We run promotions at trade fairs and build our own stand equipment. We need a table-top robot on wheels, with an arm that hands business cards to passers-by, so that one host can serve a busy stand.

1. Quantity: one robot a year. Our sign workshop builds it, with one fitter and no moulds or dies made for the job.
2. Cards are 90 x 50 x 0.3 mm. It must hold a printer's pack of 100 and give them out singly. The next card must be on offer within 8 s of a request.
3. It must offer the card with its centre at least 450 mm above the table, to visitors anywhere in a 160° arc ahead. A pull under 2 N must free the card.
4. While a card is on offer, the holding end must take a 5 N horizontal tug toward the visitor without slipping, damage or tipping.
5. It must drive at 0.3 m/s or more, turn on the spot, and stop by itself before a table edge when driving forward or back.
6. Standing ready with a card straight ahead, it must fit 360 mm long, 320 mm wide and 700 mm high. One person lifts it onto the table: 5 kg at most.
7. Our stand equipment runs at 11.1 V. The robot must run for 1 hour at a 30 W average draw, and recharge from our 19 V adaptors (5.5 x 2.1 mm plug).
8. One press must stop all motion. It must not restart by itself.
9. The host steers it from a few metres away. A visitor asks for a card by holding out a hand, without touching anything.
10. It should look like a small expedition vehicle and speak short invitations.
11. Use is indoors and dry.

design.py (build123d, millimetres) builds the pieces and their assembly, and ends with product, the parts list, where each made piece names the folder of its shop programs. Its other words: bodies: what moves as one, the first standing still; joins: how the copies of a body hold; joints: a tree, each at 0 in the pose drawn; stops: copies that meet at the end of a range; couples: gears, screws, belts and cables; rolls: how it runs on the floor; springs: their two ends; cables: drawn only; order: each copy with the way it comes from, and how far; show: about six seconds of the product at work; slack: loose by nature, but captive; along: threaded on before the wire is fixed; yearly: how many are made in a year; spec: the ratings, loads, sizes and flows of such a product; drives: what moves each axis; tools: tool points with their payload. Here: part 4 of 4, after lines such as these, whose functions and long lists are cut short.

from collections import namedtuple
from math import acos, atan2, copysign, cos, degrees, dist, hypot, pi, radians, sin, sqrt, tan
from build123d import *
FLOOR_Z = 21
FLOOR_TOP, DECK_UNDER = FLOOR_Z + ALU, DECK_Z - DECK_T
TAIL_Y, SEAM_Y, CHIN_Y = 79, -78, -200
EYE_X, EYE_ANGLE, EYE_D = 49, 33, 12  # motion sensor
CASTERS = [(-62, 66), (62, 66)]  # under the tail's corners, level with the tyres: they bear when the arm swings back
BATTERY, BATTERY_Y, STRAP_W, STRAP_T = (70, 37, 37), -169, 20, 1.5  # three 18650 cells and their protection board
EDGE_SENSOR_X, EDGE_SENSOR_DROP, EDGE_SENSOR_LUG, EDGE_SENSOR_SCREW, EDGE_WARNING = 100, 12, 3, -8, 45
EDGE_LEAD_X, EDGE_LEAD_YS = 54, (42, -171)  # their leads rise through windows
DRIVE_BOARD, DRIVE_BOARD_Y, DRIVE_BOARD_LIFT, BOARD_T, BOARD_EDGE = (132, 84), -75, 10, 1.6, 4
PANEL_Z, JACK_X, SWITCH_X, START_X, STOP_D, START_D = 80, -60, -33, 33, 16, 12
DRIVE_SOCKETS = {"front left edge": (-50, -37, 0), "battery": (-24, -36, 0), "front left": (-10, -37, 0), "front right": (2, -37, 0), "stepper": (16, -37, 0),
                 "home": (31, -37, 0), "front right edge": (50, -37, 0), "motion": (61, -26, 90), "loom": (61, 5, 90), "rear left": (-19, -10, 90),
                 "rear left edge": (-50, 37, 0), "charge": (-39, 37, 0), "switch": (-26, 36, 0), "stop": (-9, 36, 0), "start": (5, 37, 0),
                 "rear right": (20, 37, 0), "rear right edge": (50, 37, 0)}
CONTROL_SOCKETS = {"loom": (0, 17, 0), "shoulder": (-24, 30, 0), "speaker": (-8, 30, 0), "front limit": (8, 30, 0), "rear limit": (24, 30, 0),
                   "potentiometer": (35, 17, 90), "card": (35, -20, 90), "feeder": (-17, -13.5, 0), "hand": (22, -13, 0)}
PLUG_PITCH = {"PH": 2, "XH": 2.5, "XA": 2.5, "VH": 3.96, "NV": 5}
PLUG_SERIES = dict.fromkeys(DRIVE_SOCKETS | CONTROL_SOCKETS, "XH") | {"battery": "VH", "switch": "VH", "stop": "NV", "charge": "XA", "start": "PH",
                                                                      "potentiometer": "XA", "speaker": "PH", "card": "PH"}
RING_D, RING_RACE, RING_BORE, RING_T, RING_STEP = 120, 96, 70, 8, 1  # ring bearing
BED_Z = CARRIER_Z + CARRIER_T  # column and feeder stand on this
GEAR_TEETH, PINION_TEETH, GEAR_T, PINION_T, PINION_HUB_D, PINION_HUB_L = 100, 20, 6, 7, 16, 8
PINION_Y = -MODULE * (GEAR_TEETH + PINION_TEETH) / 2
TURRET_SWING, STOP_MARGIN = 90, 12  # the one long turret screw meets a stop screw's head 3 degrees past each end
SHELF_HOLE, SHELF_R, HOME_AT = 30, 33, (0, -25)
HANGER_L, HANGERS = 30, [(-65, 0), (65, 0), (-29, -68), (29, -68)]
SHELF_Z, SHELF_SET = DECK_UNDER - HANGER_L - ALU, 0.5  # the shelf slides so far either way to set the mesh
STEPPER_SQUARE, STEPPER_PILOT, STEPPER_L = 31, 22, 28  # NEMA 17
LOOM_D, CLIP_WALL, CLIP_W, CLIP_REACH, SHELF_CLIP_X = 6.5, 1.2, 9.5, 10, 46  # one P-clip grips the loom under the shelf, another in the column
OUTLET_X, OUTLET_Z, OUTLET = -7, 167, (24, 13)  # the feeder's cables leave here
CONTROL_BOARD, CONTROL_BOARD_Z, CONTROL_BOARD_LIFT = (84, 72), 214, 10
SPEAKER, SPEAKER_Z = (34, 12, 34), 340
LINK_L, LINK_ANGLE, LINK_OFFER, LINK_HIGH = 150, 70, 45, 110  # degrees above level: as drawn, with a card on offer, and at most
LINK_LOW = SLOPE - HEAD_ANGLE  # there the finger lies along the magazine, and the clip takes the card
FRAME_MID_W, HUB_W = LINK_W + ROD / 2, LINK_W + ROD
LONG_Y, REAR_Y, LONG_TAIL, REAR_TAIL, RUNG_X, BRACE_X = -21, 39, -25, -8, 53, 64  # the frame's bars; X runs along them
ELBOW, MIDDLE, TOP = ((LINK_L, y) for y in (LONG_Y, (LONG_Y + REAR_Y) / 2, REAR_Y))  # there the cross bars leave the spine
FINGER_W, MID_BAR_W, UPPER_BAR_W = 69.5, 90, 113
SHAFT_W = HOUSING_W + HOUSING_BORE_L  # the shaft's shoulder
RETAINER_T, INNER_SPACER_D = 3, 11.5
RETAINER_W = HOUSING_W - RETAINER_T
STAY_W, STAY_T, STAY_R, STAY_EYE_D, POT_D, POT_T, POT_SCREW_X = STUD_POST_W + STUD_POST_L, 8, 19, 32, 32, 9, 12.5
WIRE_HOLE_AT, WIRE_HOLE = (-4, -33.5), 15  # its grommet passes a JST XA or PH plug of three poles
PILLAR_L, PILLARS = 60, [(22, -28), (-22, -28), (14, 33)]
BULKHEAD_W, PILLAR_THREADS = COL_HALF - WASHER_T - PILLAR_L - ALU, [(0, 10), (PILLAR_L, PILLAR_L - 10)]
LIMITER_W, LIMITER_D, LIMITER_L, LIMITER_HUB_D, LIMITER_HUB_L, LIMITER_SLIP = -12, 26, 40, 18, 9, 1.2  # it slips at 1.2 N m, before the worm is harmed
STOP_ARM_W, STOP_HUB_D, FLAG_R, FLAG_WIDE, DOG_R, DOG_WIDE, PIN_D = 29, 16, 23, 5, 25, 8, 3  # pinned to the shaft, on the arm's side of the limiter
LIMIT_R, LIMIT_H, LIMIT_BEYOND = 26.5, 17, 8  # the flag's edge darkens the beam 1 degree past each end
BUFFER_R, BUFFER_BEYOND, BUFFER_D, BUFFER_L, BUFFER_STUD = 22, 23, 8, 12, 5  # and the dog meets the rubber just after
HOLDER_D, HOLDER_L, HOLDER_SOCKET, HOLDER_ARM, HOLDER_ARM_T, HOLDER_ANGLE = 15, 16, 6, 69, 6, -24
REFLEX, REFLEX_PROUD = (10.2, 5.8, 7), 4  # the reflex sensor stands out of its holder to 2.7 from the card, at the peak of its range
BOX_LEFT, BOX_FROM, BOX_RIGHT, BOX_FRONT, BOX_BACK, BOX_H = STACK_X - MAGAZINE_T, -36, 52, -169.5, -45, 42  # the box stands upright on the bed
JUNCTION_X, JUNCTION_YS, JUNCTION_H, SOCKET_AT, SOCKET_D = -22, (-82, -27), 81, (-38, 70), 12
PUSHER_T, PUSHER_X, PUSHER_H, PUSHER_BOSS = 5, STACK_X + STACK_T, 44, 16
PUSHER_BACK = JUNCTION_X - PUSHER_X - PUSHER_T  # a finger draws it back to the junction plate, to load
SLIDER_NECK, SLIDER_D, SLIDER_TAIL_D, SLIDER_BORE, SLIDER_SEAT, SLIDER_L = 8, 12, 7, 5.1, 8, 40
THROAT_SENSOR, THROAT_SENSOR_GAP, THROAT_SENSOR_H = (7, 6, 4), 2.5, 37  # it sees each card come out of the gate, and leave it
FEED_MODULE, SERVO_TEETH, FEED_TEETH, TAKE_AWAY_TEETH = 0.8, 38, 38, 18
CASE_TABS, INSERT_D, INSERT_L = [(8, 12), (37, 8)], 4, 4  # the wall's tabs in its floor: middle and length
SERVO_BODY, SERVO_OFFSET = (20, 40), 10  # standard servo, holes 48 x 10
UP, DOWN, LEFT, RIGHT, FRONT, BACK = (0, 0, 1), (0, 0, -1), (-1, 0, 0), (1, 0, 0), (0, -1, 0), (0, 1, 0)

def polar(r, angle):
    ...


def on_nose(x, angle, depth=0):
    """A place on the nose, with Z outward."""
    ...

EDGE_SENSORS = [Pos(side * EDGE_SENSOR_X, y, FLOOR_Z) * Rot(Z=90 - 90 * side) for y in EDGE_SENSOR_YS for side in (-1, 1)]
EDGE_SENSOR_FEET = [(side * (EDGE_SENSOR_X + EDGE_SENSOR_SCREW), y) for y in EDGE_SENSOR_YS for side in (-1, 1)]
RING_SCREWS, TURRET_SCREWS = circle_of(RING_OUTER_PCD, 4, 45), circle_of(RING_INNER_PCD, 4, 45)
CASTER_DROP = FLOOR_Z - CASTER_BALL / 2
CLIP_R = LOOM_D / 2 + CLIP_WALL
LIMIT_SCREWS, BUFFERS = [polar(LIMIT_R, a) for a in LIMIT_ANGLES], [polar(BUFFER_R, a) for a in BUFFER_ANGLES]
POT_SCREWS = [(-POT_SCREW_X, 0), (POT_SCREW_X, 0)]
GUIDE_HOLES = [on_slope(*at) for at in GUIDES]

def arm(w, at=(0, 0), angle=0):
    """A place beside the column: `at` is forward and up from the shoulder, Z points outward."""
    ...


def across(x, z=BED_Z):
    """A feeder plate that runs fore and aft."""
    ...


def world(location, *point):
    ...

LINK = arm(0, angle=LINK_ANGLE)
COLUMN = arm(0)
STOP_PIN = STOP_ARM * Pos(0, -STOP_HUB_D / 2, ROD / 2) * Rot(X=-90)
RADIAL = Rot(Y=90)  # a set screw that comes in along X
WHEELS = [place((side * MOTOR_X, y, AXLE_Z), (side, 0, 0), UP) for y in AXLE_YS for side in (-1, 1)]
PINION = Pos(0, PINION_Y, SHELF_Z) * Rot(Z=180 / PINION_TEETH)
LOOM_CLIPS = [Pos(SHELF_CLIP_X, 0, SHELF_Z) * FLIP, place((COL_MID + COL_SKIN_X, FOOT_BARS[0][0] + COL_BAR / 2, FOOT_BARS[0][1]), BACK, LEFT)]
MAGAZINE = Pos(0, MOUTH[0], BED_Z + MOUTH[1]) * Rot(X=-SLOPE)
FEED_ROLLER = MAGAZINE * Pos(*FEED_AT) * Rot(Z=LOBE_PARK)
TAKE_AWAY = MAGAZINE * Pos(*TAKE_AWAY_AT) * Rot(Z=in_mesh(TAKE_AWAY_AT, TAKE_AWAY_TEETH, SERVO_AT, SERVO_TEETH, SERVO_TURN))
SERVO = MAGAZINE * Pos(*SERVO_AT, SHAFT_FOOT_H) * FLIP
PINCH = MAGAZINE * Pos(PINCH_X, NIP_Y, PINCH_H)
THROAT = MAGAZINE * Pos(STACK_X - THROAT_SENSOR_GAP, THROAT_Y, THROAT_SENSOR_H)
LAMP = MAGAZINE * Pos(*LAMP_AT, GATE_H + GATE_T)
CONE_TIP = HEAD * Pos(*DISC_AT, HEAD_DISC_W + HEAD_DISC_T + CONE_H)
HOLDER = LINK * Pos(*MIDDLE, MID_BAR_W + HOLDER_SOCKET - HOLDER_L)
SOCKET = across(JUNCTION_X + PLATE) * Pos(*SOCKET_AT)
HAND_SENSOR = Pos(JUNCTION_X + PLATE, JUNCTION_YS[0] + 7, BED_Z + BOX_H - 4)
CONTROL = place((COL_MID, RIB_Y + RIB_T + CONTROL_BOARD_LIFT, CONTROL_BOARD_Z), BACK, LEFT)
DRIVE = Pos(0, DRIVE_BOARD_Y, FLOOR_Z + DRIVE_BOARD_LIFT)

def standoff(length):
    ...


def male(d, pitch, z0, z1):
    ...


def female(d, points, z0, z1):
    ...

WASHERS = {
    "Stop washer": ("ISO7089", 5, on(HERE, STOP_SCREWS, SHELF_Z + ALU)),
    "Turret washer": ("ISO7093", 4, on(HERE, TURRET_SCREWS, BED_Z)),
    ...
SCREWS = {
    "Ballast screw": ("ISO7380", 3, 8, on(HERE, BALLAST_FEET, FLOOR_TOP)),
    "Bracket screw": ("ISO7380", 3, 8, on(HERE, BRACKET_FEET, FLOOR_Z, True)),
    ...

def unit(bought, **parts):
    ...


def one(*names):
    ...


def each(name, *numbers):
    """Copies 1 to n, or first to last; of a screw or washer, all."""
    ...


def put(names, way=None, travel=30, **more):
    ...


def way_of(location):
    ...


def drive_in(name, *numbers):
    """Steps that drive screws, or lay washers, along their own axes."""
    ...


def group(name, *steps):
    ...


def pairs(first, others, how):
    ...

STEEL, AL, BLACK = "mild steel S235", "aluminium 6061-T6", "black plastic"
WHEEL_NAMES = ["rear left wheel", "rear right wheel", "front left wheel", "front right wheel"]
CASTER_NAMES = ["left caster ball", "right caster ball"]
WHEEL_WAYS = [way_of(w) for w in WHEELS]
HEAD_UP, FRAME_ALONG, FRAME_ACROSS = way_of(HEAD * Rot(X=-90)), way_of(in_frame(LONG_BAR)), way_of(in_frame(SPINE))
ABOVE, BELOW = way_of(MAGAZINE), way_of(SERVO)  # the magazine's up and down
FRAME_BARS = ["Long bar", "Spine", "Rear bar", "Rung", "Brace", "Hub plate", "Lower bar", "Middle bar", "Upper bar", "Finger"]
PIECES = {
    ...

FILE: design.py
    **unit("ring bearing (turntable ball bearing) 120 x 70 x 9",
           Outer_ring=("aluminium", AL, 85, {"threads": female(4, RING_SCREWS, RING_T, 0)}), Inner_ring=("aluminium", AL, 75)),
    **unit("hollow-shaft potentiometer 10 k, 32 mm, bore 10, 300 degrees",
           Potentiometer=("#77777c plastic", "PA6", 9, {"threads": female(3, POT_SCREWS, 0, POT_T - 1)}), Potentiometer_rotor=(BLACK, "PA6", 1)),
    **unit("lithium-ion pack 11.1 V 3 Ah with protection board and thermistor", Battery=("blue plastic", "PVC", 155)),
    **unit("hook-and-loop strap 20 wide", Battery_strap=("black fabric", "fabric", 5)),
    **unit("infrared reflex edge sensor 5 V, range 2 to 15, open collector, light-on", Edge_sensor=(BLACK, "ABS", 2)),
    **unit("passive infrared motion sensor 5 V, 12 mm", Motion_sensor=(BLACK, "ABS", 3)),
    **unit("slotted optical switch 5 V, upright, gap 6", Home_switch=(BLACK, "PC", 1, {"threads": female(2, [(0, 0)], 0, 5)})),
    **unit("slotted optical limit switch 5 V, gap 10, open collector, light-on", Limit_switch=(BLACK, "PC", 1, {"threads": female(2, [(0, 0)], 0, 6)})),
    **unit("reflex sensor TCRT5000", Card_sensor=(BLACK, "PC", 0.5)),
    **unit("miniature reflex sensor 5 V, range 1 to 5, open collector", Throat_sensor=(BLACK, "PC", 0.3)),
    **unit("infrared distance sensor 5 V", Hand_sensor=("#b5b0a0 plastic", "ABS", 3)),
    **unit("red LED indicator 5 V with resistor", Ready_lamp=("red plastic", "PC", 0.5)),
    **unit("latching stop button 16 mm, normally closed, 24 V 10 A",
           Stop_button=("red plastic", "PA6", 12, {"threads": male(STOP_D, 1, 0, -12)})),
    **unit("momentary start button 12 mm, normally open, 24 V 2 A", Start_button=("green plastic", "PA6", 4, {"threads": male(START_D, 1, 0, -10)})),
    **unit("plastic panel nut M12x1", Start_button_nut=(BLACK, "PA6", 0.3, {"threads": [{"male": False, "d": START_D, "pitch": 1, "from": [0, 0, 0], "to": [0, 0, 3]}]})),
    **unit("plastic panel nut M16x1", Stop_button_nut=(BLACK, "PA6", 1, {"threads": [{"male": False, "d": STOP_D, "pitch": 1, "from": [0, 0, 0], "to": [0, 0, 4]}]})),
    **unit("boxed speaker 8 ohm 1 W, 34 x 34", Speaker=(BLACK, "ABS", 14)),
    **unit("button compass 20 mm", Compass=(BLACK, "ABS", 1.5), Compass_dial=("#35503a plastic", "acrylic", 0.5)),
    **unit("amber reflector 18 x 11", Reflector=("#c8861e plastic", "acrylic", 0.5)),
    **unit("rubber sleeve 8 x 12, for M5", Buffer=("black rubber", "rubber", 0.5)),
    **unit("rubber grommet for a hole of 30", Loom_grommet=("black rubber", "rubber", 1)),
    **unit("oblong rubber grommet 24 x 13", Outlet_grommet=("black rubber", "rubber", 0.6)),
    **unit("rubber grommet for a hole of 15 in 5", Wall_grommet=("black rubber", "rubber", 0.7)),
    **unit("rubber cable bush 6 x 3.5", Wire_grommet=("black rubber", "rubber", 0.5)),
    **unit("self-adhesive felt dome 12 x 3", Pad=("white felt", "felt", 0.1)),
    "Take-away roller": {"bought": "silicone feed roller 20 x 12, for a D shaft 6 x 4.5", "finish": "#a9a9a4 rubber", "material": "silicone", "grams": 4.2},
    **unit("nylon P-clip for a cable of 6.5", Loom_clip=(BLACK, "PA6", 0.6)),
    **unit("disc spring DIN 2093 A 8", Disc_spring=("blackened steel", "spring steel", 0.1)),
    **unit("round panel socket 12 mm, 6 poles", Feeder_socket=("nickel", "brass C360", 7, {"threads": male(SOCKET_D, 1, 0, -10)})),
    **unit("thin panel nut M12x1", Feeder_socket_nut=("nickel", "brass C360", 1.5, {"threads": [{"male": False, "d": SOCKET_D, "pitch": 1, "from": [0, 0, 0], "to": [0, 0, 3]}]})),
    **unit("round plug, 6 poles", Feeder_plug=("#d03418 plastic", "PA6", 3)),
    **unit("plain spacer 8 x 3.2 x 10", Ear_spacer=("aluminium", AL, 1.1)),
    **unit("plain spacer M3 x 10, 8 across", Steady_spacer=("aluminium", AL, 1.1)),
    **unit("business card 90 x 50", Card=("white paper", "card", 1.4, {"prop": True, "flexible": True})),
    **unit("stack of 100 business cards", Card_stack=("#d8d4c8 paper", "card", 135, {"prop": True})),
    **unit(f"hexagon standoff M3x{PILLAR_L}, tapped at both ends", Pillar=("aluminium", AL, 3.9, {"threads": [female(3, [(0, 0)], *span)[0] for span in PILLAR_THREADS]})),
    "Hanger": standoff(HANGER_L), "Board pillar": standoff(CONTROL_BOARD_LIFT),
    **{name: {"bought": size} for name, size in {
        "Bracket nut": "ISO4032 M3", "Edge sensor nut": "ISO4032 M3", "Clip nut": "ISO4032 M3", "Turret nut": "ISO4032 M4", "Pinch nut": "ISO10511 M4", "Stop nut": "ISO7040 M5", "Stud nut": "ISO4032 M6", "Lock nut": "ISO4035 M6", "Socket nut": "ISO4035 M8x1",
        "Dome nut": "DIN1587 M5", "Insert": f"INSERT M3x{INSERT_L}", "Stud washer": "ISO7089 M6", "Stop arm pin": f"ISO2338 {PIN_D}x{STOP_HUB_D}",
        "Board standoff": f"STANDOFF M3x{DRIVE_BOARD_LIFT}", "Buffer stud": f"STUD M{BUFFER_STUD}x{RETAINER_T + BUFFER_L}",
        "Bearing outer": "BEARING 608", "Bearing inner": "BEARING 608", "Main switch": "SWITCH rocker", "Charging socket": "JACK 5.5x2.1"}.items()},
    **{name: {"bought": f"{standard} M{d}"} if standard == "ISO7089" else
       {"bought": f"large washer ISO 7093 M{d}", "finish": "zinc steel", "material": STEEL, "grams": {3: 0.35, 4: 0.8, 5: 1.5}[d]} for name, (standard, d, places) in WASHERS.items()},
    **{name: {"bought": f"{standard} M{d}x{length}", "finish": "zinc steel"} for name, (standard, d, length, places) in SCREWS.items()},
}

BOX_WALLS = ["Magazine wall", "Box side", "Box front", "Box back", "Junction plate", "Gate post"]
TURRET_SCREW_NAMES = ["Turret screw", "Long turret screw", "Home screw", "Foot screw", "Arm wall screw", "Column wall screw", "Skin screw", "Hatch screw", "Rib screw", "Control board screw",
                      "Housing screw", "Pillar screw", "Turret washer", "Gear washer", "Foot washer", "Arm wall washer", "Column wall washer", "Housing washer", "Pillar washer", "Stay washer", "Gate washer",
                      "Case washer", "Pinch washer", "Bulkhead screw", "Worm motor screw", "Limit switch screw", "Stay screw", "Potentiometer screw", "Stud",
                      "Left rod screw", "Right rod screw", "Gate screw", "Case screw", "Hood screw", "Pinch spring screw", "Pinch screw", "Servo screw"]
BODIES = {
    "base": one("Floor"),
    **{name: [f"{piece}-{k}" for piece in ("Wheel motor shaft", "Wheel hub", "Hub set screw", "Rim", "Tyre", "Wheel screw")] for k, name in enumerate(WHEEL_NAMES, 1)},
    **{name: [f"Caster ball-{k}"] for k, name in enumerate(CASTER_NAMES, 1)},
    "pinion": one("Stepper shaft", "Pinion", "Pinion set screw"),
    "turret": one("Inner ring", "Turret gear", "Spacer ring", "Graduated disc", "Carrier", "Arm wall", "Wall grommet", "Column wall", "Rib", "Control board", "Speaker",
                  "Column skin", "Hatch", "Outlet grommet", "Compass", "Compass dial", "Bearing housing", "Bearing spacer", "Retainer", "Bulkhead", "Worm motor", "Potentiometer stay",
                  "Potentiometer", "Lock nut", "Stud post", *BOX_WALLS, "Gate", "Throat sensor", "Gear case", "Servo plate", "Roller hood", "Pinch spring", "Pivot sleeve", "Pinch nut", "Servo", "Card stack",
                  "Feeder socket", "Feeder socket nut", "Feeder plug", "Hand sensor", "Ready lamp", *each("Turret nut", 4), *each("Column bar", 4), *each("Board pillar", 4), *each("Bearing outer", 2),
                  *each("Turret sleeve", 4), *each("Pillar", 3), *each("Limit switch", 2), *each("Buffer stud", 2), *each("Buffer", 2), *each("Stud nut", 2), *each("Stud washer", 2),
                  *each("Disc spring", 4), "Loom clip-2", "Clip screw-2", *each("Insert", 7), *each("Bush", 4), *each("Guide rod", 2), "Pusher spring",
                  *[copy for name in TURRET_SCREW_NAMES for copy in each(name)]),
    "arm": one("Worm motor shaft", "Torque limiter", "Stop arm", "Stop arm pin", "Inner spacer", "Shoulder shaft", "Potentiometer rotor", "Collar", "Collar set screw", "Shoulder disc",
               "Key", "Disc washer", "Dome nut", *FRAME_BARS, "Steady spacer", "Steady plate", "Steady washer", "Steady screw", "Wire grommet", *each("Bearing inner", 2), *each("Link screw"),
               "Head disc", "Cone", "Red sleeve", "Leaf", "Leaf washer", "Leaf screw", "Pad", "Sensor holder", "Card sensor", "Card", *each("Ear spacer", 2), *each("Ear washer"), *each("Ear screw")),
    "feed roller": one("Roller shaft-1", "Feed roller", "Feed gear", "Roller set screw-1"),
    "take-away roller": one("Roller shaft-2", "Take-away roller", "Take-away gear", "Roller set screw-2"),
    "pinch roller": one("Pinch roller"),
    "servo gear": one("Servo output", "Servo gear", *each("Servo gear screw")),
    "pusher": one("Pusher", "Slider"),
}

# Glue is a two-part acrylic adhesive, which does not craze laser-cut edges; pad and speaker are self-adhesive. The frame is TIG welded, and ground flush under the shoulder disc.
JOINS = [
    *pairs("Floor", each("Board standoff", 4), "press"), *pairs("Nose", ["Motion sensor"], "glue"),
    *pairs("Battery strap", ["Battery", "Floor"], "tie"),  # it closes with hook and loop
    *pairs("Rear panel", ["Main switch"], "press"),  # it snaps in by its own two catches
    *pairs("Left side", ["Left fender", "Mudguard-1", "Spike-1", "Spike-2", "Left guard"], "glue"), *pairs("Spike-1", ["Left guard", "Reflector"], "glue"),
    *pairs("Right side", ["Right fender", "Mudguard-2", "Spike-3", "Spike-4", "Right guard"], "glue"), *pairs("Spike-3", ["Right guard"], "glue"),
    *pairs("Rib", ["Arm wall"], "glue"), *pairs("Column wall", ["Speaker"], "glue"), *pairs("Column skin", ["Compass"], "glue"),
    *pairs("Shoulder shaft", each("Bearing inner", 2), "press"), *pairs("Retainer", each("Buffer stud", 2), "press"), *[[f"Buffer stud-{k}", f"Buffer-{k}", "press"] for k in (1, 2)],
    *pairs("Torque limiter", ["Worm motor shaft", "Shoulder shaft"], "clamp"), *pairs("Stop arm pin", ["Stop arm", "Shoulder shaft"], "press"),
    *pairs("Long bar", ["Hub plate", "Rung", "Brace", "Spine", "Lower bar"], "weld"), *pairs("Rear bar", ["Hub plate", "Rung", "Brace", "Spine", "Upper bar"], "weld"),
    *pairs("Spine", ["Lower bar", "Middle bar", "Upper bar"], "weld"), *pairs("Lower bar", ["Finger"], "weld"), *pairs("Long bar", ["Wire grommet"], "press"),
    *pairs("Head disc", ["Cone"], "glue"), *pairs("Leaf", ["Pad"], "glue"), *pairs("Sensor holder", ["Middle bar", "Card sensor"], "glue"),
    *pairs("Carrier", BOX_WALLS, "glue"), *pairs("Gear case", ["Magazine wall", "Gate post", *each("Bush", 2)], "glue"), *pairs("Servo plate", each("Bush", 3, 4), "glue"),
    *pairs("Gear case", each("Insert", 7), "press"), *pairs("Roller shaft-1", ["Feed roller"], "press"), *pairs("Roller shaft-2", ["Take-away roller"], "press"),
    *pairs("Gate", ["Ready lamp"], "glue"), *pairs("Pusher", ["Slider"], "glue"), *pairs("Magazine wall", ["Throat sensor"], "glue"),
    *pairs("Junction plate", ["Hand sensor"], "glue"), *pairs("Card stack", ["Gear case", *each("Guide rod", 2)], "rests"),
    *pairs("Feeder socket", ["Feeder plug"], "press"),  # it latches, and pulls off by its sleeve
]

BASE_ORDER = [
    put("Floor"), put(each("Board standoff", 4), DOWN), put("Ballast", DOWN), *drive_in("Ballast screw"), put(each("Motor bracket", 4), UP), *drive_in("Bracket screw"), put(each("Bracket nut", 8), UP),
    *[step for k, way in enumerate(WHEEL_WAYS, 1) for step in (
        put([f"Wheel motor-{k}", f"Wheel motor shaft-{k}"], path=[[-14 * way[0], 0, 0], [0, 0, 50]]), *drive_in("Motor screw", 2 * k - 1, 2 * k), put(f"Wheel hub-{k}", way))],
    *drive_in("Hub set screw"), put(each("Post", 4) + each("Stub post", 2) + ["Chin bar"], UP), *drive_in("Floor screw"),
    *[put([f"Caster-{k}", f"Caster ball-{k}"], DOWN) for k in (1, 2)], *drive_in("Caster screw"),
    put("Battery", UP), put("Battery strap", in_place="threaded"), put("Drive board", UP), *drive_in("Drive board screw"),
    put("Left side", LEFT), put("Right side", RIGHT), put("Nose bar", UP), *drive_in("Side screw"),
    put(each("Edge sensor", 4), DOWN), *drive_in("Edge sensor screw"), *[put(f"Edge sensor nut-{k}", path=[[0, 0, 6], [copysign(20, x), 0, 0]]) for k, (x, _) in enumerate(EDGE_SENSOR_FEET, 1)],
    group("rear", put("Rear panel"), put(["Main switch", "Stop button", "Start button", "Charging socket"], BACK, 40), put(["Stop button nut", "Start button nut", "Socket nut"], FRONT, 40)),
    put("@rear", BACK, 40), *drive_in("Rear screw"),
    *[put([f"Rim-{k}", f"Tyre-{k}"], way) for k, way in enumerate(WHEEL_WAYS, 1)], *drive_in("Wheel screw"),
    put(["Left fender", "Mudguard-1"], LEFT, 50), put(["Right fender", "Mudguard-2"], RIGHT, 50), put(each("Spike", 2), LEFT, 50), put(each("Spike", 3, 4), RIGHT, 50),
    put(["Left guard", "Right guard"], UP), put("Reflector", FRONT, 10),
]
DECK_ORDER = [
    # The loom is laid through the carrier and clipped to the front bar while a driver still reaches it from behind.
    group("carrier", put("Carrier"), put("Column bar-1", UP), put("Loom clip-2", BACK), *drive_in("Clip screw", 2, 2), put("Column bar-2", UP), *drive_in("Foot washer"), *drive_in("Foot screw")),
    group("gear", put("Turret gear"), *drive_in("Home screw")),
    group("shelf", put("Motor shelf"), *drive_in("Stop washer"), *drive_in("Stop screw"), put(each("Stop nut", 2), DOWN), put("Loom grommet", UP), put("Home switch", UP), *drive_in("Home switch screw"),
          put(["Stepper", "Stepper shaft"], DOWN), *drive_in("Stepper screw"), put("Pinion", UP), *drive_in("Pinion set screw")),
    group("deck", put("Deck"), put(["Outer ring", "Inner ring"], DOWN), *drive_in("Ring screw"), put(each("Hanger", 4), DOWN), *drive_in("Hanger screw"),
          put("@gear", DOWN), put("Spacer ring", UP), put(each("Turret sleeve", 4), UP), put("Graduated disc", UP), put("@carrier", UP), *drive_in("Turret washer"), put(each("Disc spring", 4), UP),
          *drive_in("Turret screw"), *drive_in("Long turret screw"), *drive_in("Gear washer"), put(each("Turret nut", 4), DOWN), put("@shelf", DOWN, 40), *drive_in("Shelf screw"),
          put("Loom clip-1", DOWN), put("Clip nut", path=[[0, 0, 3], [0, -30, 0]]), *drive_in("Clip screw", 1)),
    put("@deck", path=[[0, 0, 10], [0, 6, 0], [0, 0, 70]]), *drive_in("Deck screw"),
    # Stepper, home switch and loom are now plugged in through the open front; the nose closes it.
    group("nose", put("Nose"), put("Motion sensor", way_of(on_nose(EYE_X, EYE_ANGLE)))), put("@nose", FRONT, 125), *drive_in("Nose screw"),
    put("Bumper", FRONT), *drive_in("Bumper screw"),
]
COLUMN_ORDER = [
    # The bearings are pressed on by their inner rings, and then slide into the housing with their shaft.
    group("spindle", put("Shoulder shaft"), put(["Bearing outer-2", "Bearing inner-2"], RIGHT, 60), put(["Inner spacer", "Bearing spacer"], RIGHT, 55),
          put(["Bearing outer-1", "Bearing inner-1"], RIGHT, 40), put("Bearing housing", LEFT, 110)),
    group("retainer", put("Retainer"), put(each("Buffer stud", 2), LEFT), put(each("Limit switch", 2) + each("Buffer", 2), RIGHT), *drive_in("Limit switch screw")),
    group("bulkhead", put("Bulkhead"), put(["Worm motor", "Worm motor shaft"], RIGHT), *drive_in("Worm motor screw")),
    group("arm wall", put("Arm wall"), put("Wall grommet", LEFT), *drive_in("Stud"), put("Stud washer-1", RIGHT), put("Stud nut-1", RIGHT), put("Stud washer-2", LEFT),
          put("Stud nut-2", LEFT), *drive_in("Pillar washer"), put("@spindle", RIGHT, 110), put("@retainer", RIGHT),
          *drive_in("Housing washer"), *drive_in("Housing screw"), put("Stop arm", RIGHT), put("Stop arm pin", way_of(STOP_PIN), 18), put("Torque limiter", RIGHT),
          put(each("Pillar", 3), RIGHT), *drive_in("Pillar screw"), put("@bulkhead", RIGHT), *drive_in("Bulkhead screw")),
    put("@arm wall", UP, 60), put(each("Column bar", 3, 4), RIGHT), *drive_in("Arm wall washer"), *drive_in("Arm wall screw"),
    group("column wall", put("Column wall"), put("Speaker", LEFT)), put("@column wall", RIGHT, 40), *drive_in("Column wall washer"), *drive_in("Column wall screw"),
    group("rib", put("Rib"), put(each("Board pillar", 4), BACK), *drive_in("Rib screw"), put("Control board", BACK), *drive_in("Control board screw")),
    put("@rib", FRONT), put("Column skin", UP, 250), *drive_in("Skin screw"), put("Outlet grommet", FRONT), put(["Compass", "Compass dial"], UP),
]

FEEDER_ORDER = [
    *[group(name, put(f"Roller shaft-{k}"), put(gear, BELOW, 20), *drive_in("Roller set screw", k, k)) for k, name, gear in ((1, "feed shaft", "Feed gear"), (2, "take-away shaft", "Take-away gear"))],
    group("servo", put("Servo plate"), put(each("Bush", 3, 4), ABOVE), put(["Servo", "Servo output"], BELOW), *drive_in("Servo screw"), put("Servo gear", ABOVE), *drive_in("Servo gear screw")),
    group("pinch", put("Pinch spring"), put("Pivot sleeve", ABOVE), put("Pinch roller", ABOVE), *drive_in("Pinch washer"), *drive_in("Pinch screw"), put("Pinch nut", BELOW)),
    # The rollers are laid into the wall's windows, and their shafts pushed up through them.
    group("feed unit", put("Gear case"), put(each("Insert", 4), BELOW), put(each("Insert", 5, 7), ABOVE), put(each("Bush", 2), BELOW), put("Magazine wall", ABOVE),
          put("Throat sensor", LEFT), put(["Feed roller", "Take-away roller"], LEFT), put("@feed shaft", BELOW, 60), put("@take-away shaft", BELOW, 60),
          put("@servo", BELOW), *drive_in("Case washer"), *drive_in("Case screw"), put("Roller hood", LEFT), *drive_in("Hood screw"),
          put("@pinch", ABOVE, 45), *drive_in("Pinch spring screw"), put("Gate post", RIGHT)),
    put("@feed unit", UP, 80), put("Box side", UP), put(["Box front", "Box back"], UP),
    group("junction", put("Junction plate"), put(["Feeder socket", "Hand sensor"], RIGHT), put("Feeder socket nut", LEFT), put("Feeder plug", RIGHT)),
    group("pusher", put("Pusher"), put("Slider", RIGHT), put(each("Guide rod", 2), RIGHT, 100), put("Pusher spring", RIGHT, 90), put("@junction", RIGHT, 95)), put("@pusher", UP, 100),
    *drive_in("Left rod screw"), *drive_in("Right rod screw"), put("Gate", ABOVE), *drive_in("Gate washer"), *drive_in("Gate screw"), put("Ready lamp", ABOVE),
    put("Card stack", path=[[42 * v for v in ABOVE], [0, 0, 80]], aside={copy: [PUSHER_BACK - 1, 0, 0] for copy in BODIES["pusher"]}),
]
ARM_ORDER = [
    put("Lock nut", LEFT), put("Stud post", LEFT), put("Collar", LEFT, 80), *drive_in("Collar set screw"),
    group("potentiometer", put("Potentiometer stay"), put(["Potentiometer", "Potentiometer rotor"], RIGHT), *drive_in("Potentiometer screw")),
    put("@potentiometer", LEFT, 70), *drive_in("Stay washer"), *drive_in("Stay screw"), put("Key", way_of(LINK * RADIAL), 10),
    group("frame", put("Long bar"), put(["Hub plate", "Rung", "Brace"], FRAME_ACROSS), put("Rear bar", FRAME_ACROSS), put("Spine", FRAME_ALONG),
          put(["Lower bar", "Middle bar", "Upper bar"], RIGHT), put("Finger", RIGHT)),
    group("holder", put("Sensor holder"), put("Card sensor", RIGHT)),
    group("leaf", put("Leaf"), put("Pad", RIGHT)),
    group("clip", put("Head disc"), put("Cone", LEFT)),
    # The three wires are drawn through the painted frame, and soldered to the sensor, before the holder goes on.
    group("arm", put("@frame"), put("Wire grommet", [-v for v in FRAME_ALONG]), put("Shoulder disc", LEFT), *drive_in("Link screw"), put("Steady spacer", RIGHT), put("Steady plate", RIGHT),
          *drive_in("Steady washer"), *drive_in("Steady screw"), put("@holder", FRAME_ALONG),
          put("Leaf washer", RIGHT), put("Red sleeve", RIGHT), put("@leaf", FRAME_ALONG), *drive_in("Leaf screw"),
          put(each("Ear spacer", 2), RIGHT), put("@clip", RIGHT), *drive_in("Ear washer"), *drive_in("Ear screw")),
    put("@arm", LEFT, 65), *drive_in("Disc washer"), put("Dome nut", LEFT), put("Card", HEAD_UP, 100),
    # The leads of arm and feeder go in through their grommets, plugs and all, and onto the control board; the hatch closes the column.
    put("Hatch", BACK), *drive_in("Hatch screw"),
]


def cable(d, finish, body, *way):
    """A cable round the corners of `way`, as widely as they allow; a name in it changes the body that carries what follows, a number the widest bend."""
    bodies, points, bends, bend = [], [], [], 1000
    for step in way:
        if isinstance(step, str):
            body = step
        elif isinstance(step, (int, float)):
            bend = step
        else:
            bodies.append(body), points.append(Vector(step)), bends.append(bend)
    legs = [b - a for a, b in zip(points, points[1:])]
    halves = [0] + [tan(radians(a.get_angle(b)) / 2) for a, b in zip(legs, legs[1:])] + [0]
    radii = [leg.length / max(a + b, 1e-6) for leg, a, b in zip(legs, halves, halves[1:])]
    cuts = [0] + [half * min(a, b, most) for half, a, b, most in zip(halves[1:], radii, radii[1:], bends[1:])] + [0]
    stations = []
    for k, leg in enumerate(legs):
        heading, spare = leg.normalized(), leg.length - cuts[k] - cuts[k + 1]
        ends = [(bodies[k], points[k] + heading * cuts[k]), (bodies[k + 1], points[k + 1] - heading * cuts[k + 1])]
        stations += [[name, [round(v, 2) for v in at], [round(v, 3) for v in heading]] for name, at in (ends if spare > d else ends[k == len(legs) - 1:][:1])]
    return {"d": d, "finish": finish, "through": stations}


def socket(name, rise, pin=0, sockets=DRIVE_SOCKETS, board=DRIVE):
    """The first two corners of a lead: in its socket, `pin` pitches from the row's middle, and `rise` above the board."""
    x, y, row = sockets[name]
    return [world(board * Pos(x, y) * Rot(Z=row), pin * PLUG_PITCH[PLUG_SERIES[name]], 0, BOARD_T + z) for z in (1, rise)]


def column_socket(name, rise, pin=0):
    return socket(name, rise, pin, CONTROL_SOCKETS, CONTROL)


def card_wire(finish, k, sag):
    """From the column in a slack loop to the long bar's tail, inside the frame to the holder, and along its arm."""
    dx, dy = polar(0.7, 120 * k)
    wall, lane, pin = (WIRE_HOLE_AT[0] + 1.6 + dx, WIRE_HOLE_AT[1] + dy), 1.1 * (k - 1), 2.5 * (k - 1)
    w, port, along = FRAME_MID_W + lane, (LINK_L, MIDDLE[1] + lane), HOLDER * Rot(Z=HOLDER_ANGLE)
    return cable(1, finish, "turret", *column_socket("card", 22 + k, k - 1), *[world(COLUMN, *wall, at) for at in (38, 46, 78)], world(COLUMN, 2, -44 - 4 * k, 92), world(COLUMN, *sag),
                 "arm", *[world(LINK, x, LONG_Y, w) for x in (LONG_TAIL - 14, LONG_TAIL - 3)], 3.3, world(LINK, *ELBOW, w), world(LINK, *port, w),
                 world(LINK, *port, MID_BAR_W - 2.5), *[world(along, HOLDER_ARM + pin, lane, z) for z in (HOLDER_ARM_T + 1.5, REFLEX[2] - REFLEX_PROUD)])


RED, DARK, GREY = "red plastic", "black rubber", "grey plastic"
TWIN = ((RED, -1), (DARK, 1))
LANE_Z = 57  # the leads run back over the rear motors at this height, under the loom
SOCKET_BACK, SERVO_LEAD = world(SOCKET, 0, 0, -14), world(SERVO, -SERVO_BODY[0] / 2, 4, 21)
# Between its clips the loom lies in a loose coil, 0.6 m long, which winds and unwinds with the turret.
LOOM_COIL = [(56, 44, 93), (-46, 44, 90), (-46, -28, 86), (40, -28, 82), (40, 18, 78), (-38, 18, 75), (-38, -34, 71), (44, -39, 68), (44, 6, 66), (0, 0, 66), (0, 0, 120)]


def panel_lead(d, finish, name, pin, x, deep):
    end = TAIL_Y - deep
    return cable(d, finish, "base", *socket(name, LANE_Z - 32, pin), (x, end - 23, LANE_Z), (x, end - 9, PANEL_Z), (x, end, PANEL_Z))


def edge_lead(name, side, sensor, y):
    """Down through the floor's window and under the floor: the rear ones run back along the outriggers."""
    last = [(side * EDGE_SENSOR_X, y, FLOOR_Z - 8), world(sensor, 0, -5 * side, -8)] if y > 0 else [world(sensor, x, 0, -8) for x in (-16, -4)]
    return cable(2.4, GREY, "base", *socket(name, 32), 10, *[(side * EDGE_LEAD_X, y, z) for z in (64, FLOOR_Z - 8)], *last)


# Rails
#   11.1 V: battery, 3 Ah, through the 7.5 A fuse and the main switch.
#   Charging, 1 A to 12.55 V: from a 19 V adaptor through a 1.5 A fuse, a blocking diode and an LT3652, which reads the pack's thermistor; the socket is dead without it.
#   Motor rail, 11.1 V, 6.1 A at most: from 11.1 V through the stop button and a relay that holds itself. Stop cuts wheels, turret, shoulder and feeder and drops the relay;
#     only the start button pulls it in again. The controller reads the rail, clears its outputs, and homes the turret before it goes on.
#   Branches, each behind a fuse of its own: logic 0.5 A, relay coil 0.2 A, stepper 1.5 A, the turret's share of the motor rail 2 A.
#   5 V, 0.15 A: from the logic branch by a converter on the drive board, for the base's sensors, their port and the stepper driver's logic.
#   5 V, 0.11 A: from the logic branch by a converter on the control board, for the turret's sensors, their port and the lamp.
#   5 V, 40 mA and 3.3 V, 15 mA: from the controller's own regulators (0.3 W), for itself, the radio, the potentiometer and the card sensor's pull-up.
#   5 V, 1 A: from the motor rail by a converter on the control board, for servo and speaker.
# Drive board
#   left and right wheel motors: one DRV8871 a side, limited to 2.1 A; two wires of 0.5 mm2 to each motor
#   stepper: A4988 at 1 A, off until the port enables it; four cores of 0.25 mm2
#   four edge sensors, motion sensor, home switch, motor rail: an input each of a PCF8574 port; three cores each; an unplugged edge sensor reads as an edge.
#     The port interrupts the controller, which brakes the wheels within 2 ms: from 349 mm/s it stops in under 34 of the 45 that the sensors give it.
#   loom through the turret: 16 cores of 0.14 mm2, pin for pin: logic, motor rail on two, ground on four, six outputs, the ports' I2C bus and their interrupt
# Control board
#   potentiometer, hand sensor, card sensor: analogue inputs, the last against a threshold that is taught on the empty clip; limit switches, throat sensor: an input each of a second port; three cores each
#   servo with its feedback, throat sensor and lamp: six cores to the feeder's plug; speaker: a transistor, two wires; the controller's serial pins serve its USB alone
# Plugs: VH and NV bear 10 A (battery, main switch; stop button), XH and XA 3 A (motors, loom, sensors; charging socket, potentiometer), PH 2 A (start button, speaker, card sensor)
# Cable ties hold the feeder's leads to its walls, and the rear edge sensors' to their outriggers; they are left out
CABLES = [
    *[cable(d, finish, "base", *socket("battery", 26, s), (2.5 * s, -128, 58), (2.5 * s, -138, 38), (2.5 * s, BATTERY_Y + BATTERY[1] / 2, 36))
      for d, finish, s in ((2.2, RED, -1), (1.2, GREY, 0), (2.2, DARK, 1))],
    *[panel_lead(d, RED, name, s / 2, x + 3.5 * s, deep)
      for name, d, x, deep in (("switch", 2.2, SWITCH_X, 17), ("stop", 2.2, 0, 32), ("start", 1.2, START_X, 21)) for s in (-1, 1)],
    *[panel_lead(1.6, finish, "charge", s / 2, JACK_X + 2 * s, 13) for finish, s in TWIN],
    *[cable(1.6, finish, "base", *socket(name[:-6], 24 + 2 * s, s / 2), world(wheel, 16 + 2 * s, 9 * s, -64), world(wheel, 0, 9 * s, -64), world(wheel, 0, 9 * s, -55))
      for name, wheel in zip(WHEEL_NAMES, WHEELS) for finish, s in TWIN],
    *[edge_lead(f"{name[:-6]} edge", side, sensor, y) for name, sensor, (y, side) in zip(WHEEL_NAMES, EDGE_SENSORS, [(y, side) for y in EDGE_LEAD_YS for side in (-1, 1)])],
    cable(2.4, GREY, "base", *socket("motion", 30), (66, -140, 72), world(on_nose(EYE_X, EYE_ANGLE, 40)), world(on_nose(EYE_X, EYE_ANGLE, 12))),
    cable(2.4, GREY, "base", *socket("home", 56), (41, -96, SHELF_Z + 5), 8, (41, -45, SHELF_Z + 5), (21, HOME_AT[1], SHELF_Z + 5), (3, HOME_AT[1], SHELF_Z + 5)),
    cable(3.2, GREY, "base", *socket("stepper", 36), (48, -96, 72), (48, PINION_Y, SHELF_Z - STEPPER_L + 5), (27, PINION_Y, SHELF_Z - STEPPER_L + 5)),
    cable(LOOM_D, DARK, "base", *socket("loom", 67), (SHELF_CLIP_X + CLIP_REACH, -30, SHELF_Z - CLIP_R), *[world(LOOM_CLIPS[0], CLIP_REACH, y, CLIP_R) for y in (CLIP_W, -CLIP_W)], *LOOM_COIL,
          "turret", 21, *[world(LOOM_CLIPS[1], CLIP_REACH, y, CLIP_R) for y in (-CLIP_W, 2 * CLIP_W + 1)], (0, 36, 186), *column_socket("loom", 40)[::-1]),
    *[cable(1.6, finish, "turret", *column_socket("shoulder", 24, s / 2), world(COLUMN, 0, -62, BULKHEAD_W - 12.5 + 6 * s)) for finish, s in TWIN],
    *[cable(1.2, finish, "turret", *column_socket("speaker", 16, s / 2), (6 - s, 6, 266), (6 - s, -12, 274), (28 - 4 * s, -12, 300), (28 - 4 * s, -12, SPEAKER_Z - SPEAKER[2] / 2))
      for finish, s in TWIN],
    *[cable(2, GREY, "turret", *column_socket(name, rise), world(COLUMN, x, -34, 16), world(COLUMN, *at, 15), world(COLUMN, *at, RETAINER_W - LIMIT_H))
      for name, rise, x, at in zip(("front limit", "rear limit"), (14, 30), (12, -10), LIMIT_SCREWS)],
    cable(2.4, DARK, "turret", *column_socket("potentiometer", 28), *[world(COLUMN, WIRE_HOLE_AT[0] - 2, WIRE_HOLE_AT[1], w) for w in (35, 46, STAY_W - 3.5)],
          world(COLUMN, WIRE_HOLE_AT[0] - 2, -POT_D / 2 - 7, STAY_W - 3.5)),
    card_wire(RED, 0, (10, -60, 123)), card_wire("#1f7a66 plastic", 1, (10, -64, 116)), card_wire("#3a2a22 plastic", 2, (10, -69, 130)),
    cable(4.5, DARK, "turret", *column_socket("feeder", 24), (14, 22, OUTLET_Z), (OUTLET_X, 14, OUTLET_Z), (OUTLET_X, -14, OUTLET_Z), (OUTLET_X + 4, -38, OUTLET_Z), (6, -38, 186),
          world(SOCKET, 0, -19, 48), world(SOCKET, 0, 0, 38), world(SOCKET, 0, 0, 13)),
    cable(4, DARK, "turret", *column_socket("hand", 24), (-18, 22, OUTLET_Z), (OUTLET_X - 6, -6, OUTLET_Z - 1.5), (OUTLET_X - 5, -33, OUTLET_Z - 1.5), (0, -33, 198), (24, -56, 200),
          world(HAND_SENSOR, 44), world(HAND_SENSOR, 22)),
    cable(3, DARK, "turret", SOCKET_BACK, (-56, *SOCKET_BACK[1:]), (-81, -39, 186), (-80, -100, 175), 10, world(MAGAZINE, -80, 50, -32), (-82, *SERVO_LEAD[1:]), SERVO_LEAD),
    cable(2, DARK, "turret", world(SOCKET, 0, 3.5, -14), world(SOCKET, 0, 3.5, -42), (-79, -48, 194), world(MAGAZINE, -79, 45, THROAT_SENSOR_H + 2), 8,
          *[world(THROAT, x, -THROAT_SENSOR[1] / 2, THROAT_SENSOR[2] / 2) for x in (-18, -THROAT_SENSOR[0])]),
    *[cable(1, finish, "turret", world(SOCKET, 1.2 * s, -3.2, -14), 5, world(SOCKET, 1.2 * s, -3.2, -21), (-40, -42 + s, BED_Z + 2), (-24.5 + 0.6 * s, -100, BED_Z + 2), (-18 + 0.6 * s, -160, BED_Z + 2),
            *[world(LAMP, x, y + s, z) for x, y, z in ((31, -4, 5), (12, 0, 5), (3, 0, 1.5))]) for finish, s in TWIN],
]

SWING = [LINK_LOW - LINK_ANGLE, LINK_HIGH - LINK_ANGLE]
PICK, OFFER, FEED = SWING[0], LINK_OFFER - LINK_ANGLE, 360

product = {
    "name": "Card-giving promotional robot",
    "yearly": 1,
    "pieces": PIECES,
    "bodies": BODIES,
    "joins": JOINS,
    "joints": [
        *[{"name": name, "type": "hinge", "on": "base", "moves": name, "at": world(w), "axis": RIGHT} for name, w in zip(WHEEL_NAMES, WHEELS)],
        *[{"name": name, "type": "ball", "on": "base", "moves": name, "at": [*at, FLOOR_Z - CASTER_DROP], "axis": UP, "slack": True} for name, at in zip(CASTER_NAMES, CASTERS)],
        {"name": "turret", "type": "hinge", "on": "base", "moves": "turret", "at": [0, 0, DECK_UNDER - RING_T / 2], "axis": UP, "range": [-TURRET_SWING, TURRET_SWING]},
        {"name": "pinion", "type": "hinge", "on": "base", "moves": "pinion", "at": world(PINION), "axis": UP},
        {"name": "shoulder", "type": "hinge", "on": "turret", "moves": "arm", "at": world(arm(SHAFT_W)), "axis": LEFT, "range": SWING},
        {"name": "card feed", "type": "hinge", "on": "turret", "moves": "feed roller", "at": world(FEED_ROLLER), "axis": BELOW},
        {"name": "servo gear", "type": "hinge", "on": "turret", "moves": "servo gear", "at": world(SERVO), "axis": BELOW},
        {"name": "take-away roller", "type": "hinge", "on": "turret", "moves": "take-away roller", "at": world(TAKE_AWAY), "axis": BELOW},
        {"name": "pinch roller", "type": "hinge", "on": "turret", "moves": "pinch roller", "at": world(PINCH), "axis": BELOW},
        {"name": "pusher", "type": "slide", "on": "turret", "moves": "pusher", "at": world(across(PUSHER_X), *GUIDE_HOLES[0]), "axis": RIGHT,
         "range": [0, PUSHER_BACK]},
    ],
    "stops": [{"joint": "pusher", "at": 0, "between": one("Pusher", "Card stack")}, {"joint": "pusher", "at": PUSHER_BACK, "between": one("Pusher", "Junction plate")}],
    "couples": [{"follows": "pinion", "drive": "turret", "ratio": -GEAR_TEETH / PINION_TEETH, "between": one("Pinion", "Turret gear")},
                {"follows": "servo gear", "drive": "card feed", "ratio": -FEED_TEETH / SERVO_TEETH, "between": one("Servo gear", "Feed gear")},
                {"follows": "take-away roller", "drive": "servo gear", "ratio": -SERVO_TEETH / TAKE_AWAY_TEETH, "between": one("Take-away gear", "Servo gear")},
                {"follows": "pinch roller", "drive": "take-away roller", "friction": True, "between": one("Pinch roller", "Take-away roller")}],
    "springs": [{"copy": "Pusher spring-1", "from": ["turret", world(across(BOX_RIGHT), *GUIDE_HOLES[0])], "to": ["pusher", world(across(PUSHER_X + SLIDER_SEAT), *GUIDE_HOLES[0])]}],
    "drives": [
        *[{"joint": name, "by": [f"Wheel motor-{k}", f"Wheel motor shaft-{k}"], "rated": 0.35, "peak": 0.7, "speed": 500} for k, name in enumerate(WHEEL_NAMES, 1)],
        {"joint": "turret", "by": one("Stepper", "Stepper shaft"), "rated": 0.6, "peak": 0.85, "speed": 60},
        {"joint": "shoulder", "by": one("Worm motor", "Worm motor shaft"), "rated": 1.0, "peak": LIMITER_SLIP, "speed": 55, "brake": True},  # no brake but a worm that locks itself
        {"joint": "card feed", "by": one("Servo", "Servo output"), "rated": 0.15, "peak": 0.3, "speed": 300},
    ],
    "tools": [{"on": "Cone-1", "at": world(CONE_TIP), "payload_kg": 0.002}],
    "rolls": {"along": FRONT, "wheels": [[name, f"Tyre-{k}"] for k, name in enumerate(WHEEL_NAMES, 1)]},
    "cables": CABLES,
    "order": BASE_ORDER + DECK_ORDER + COLUMN_ORDER + FEEDER_ORDER + ARM_ORDER,
    "show": [
        {"move": {"roll": 120, "shoulder": PICK}, "seconds": 1.7},
        {"move": {"card feed": FEED}, "seconds": 1.3},
        {"move": {"shoulder": OFFER}, "seconds": 1.2},
        {"move": {"turret": 60}, "seconds": 1},
        {"move": {"turret": -40}, "seconds": 1.7},
    ],
    "spec": {"grams": 4700, "volts": 11.1, "watts": 30, "run_hours": 1, "loads": [{"on": "Head disc-1", "newtons": 5, "way": FRONT, "at": world(CONE_TIP)}]},
}
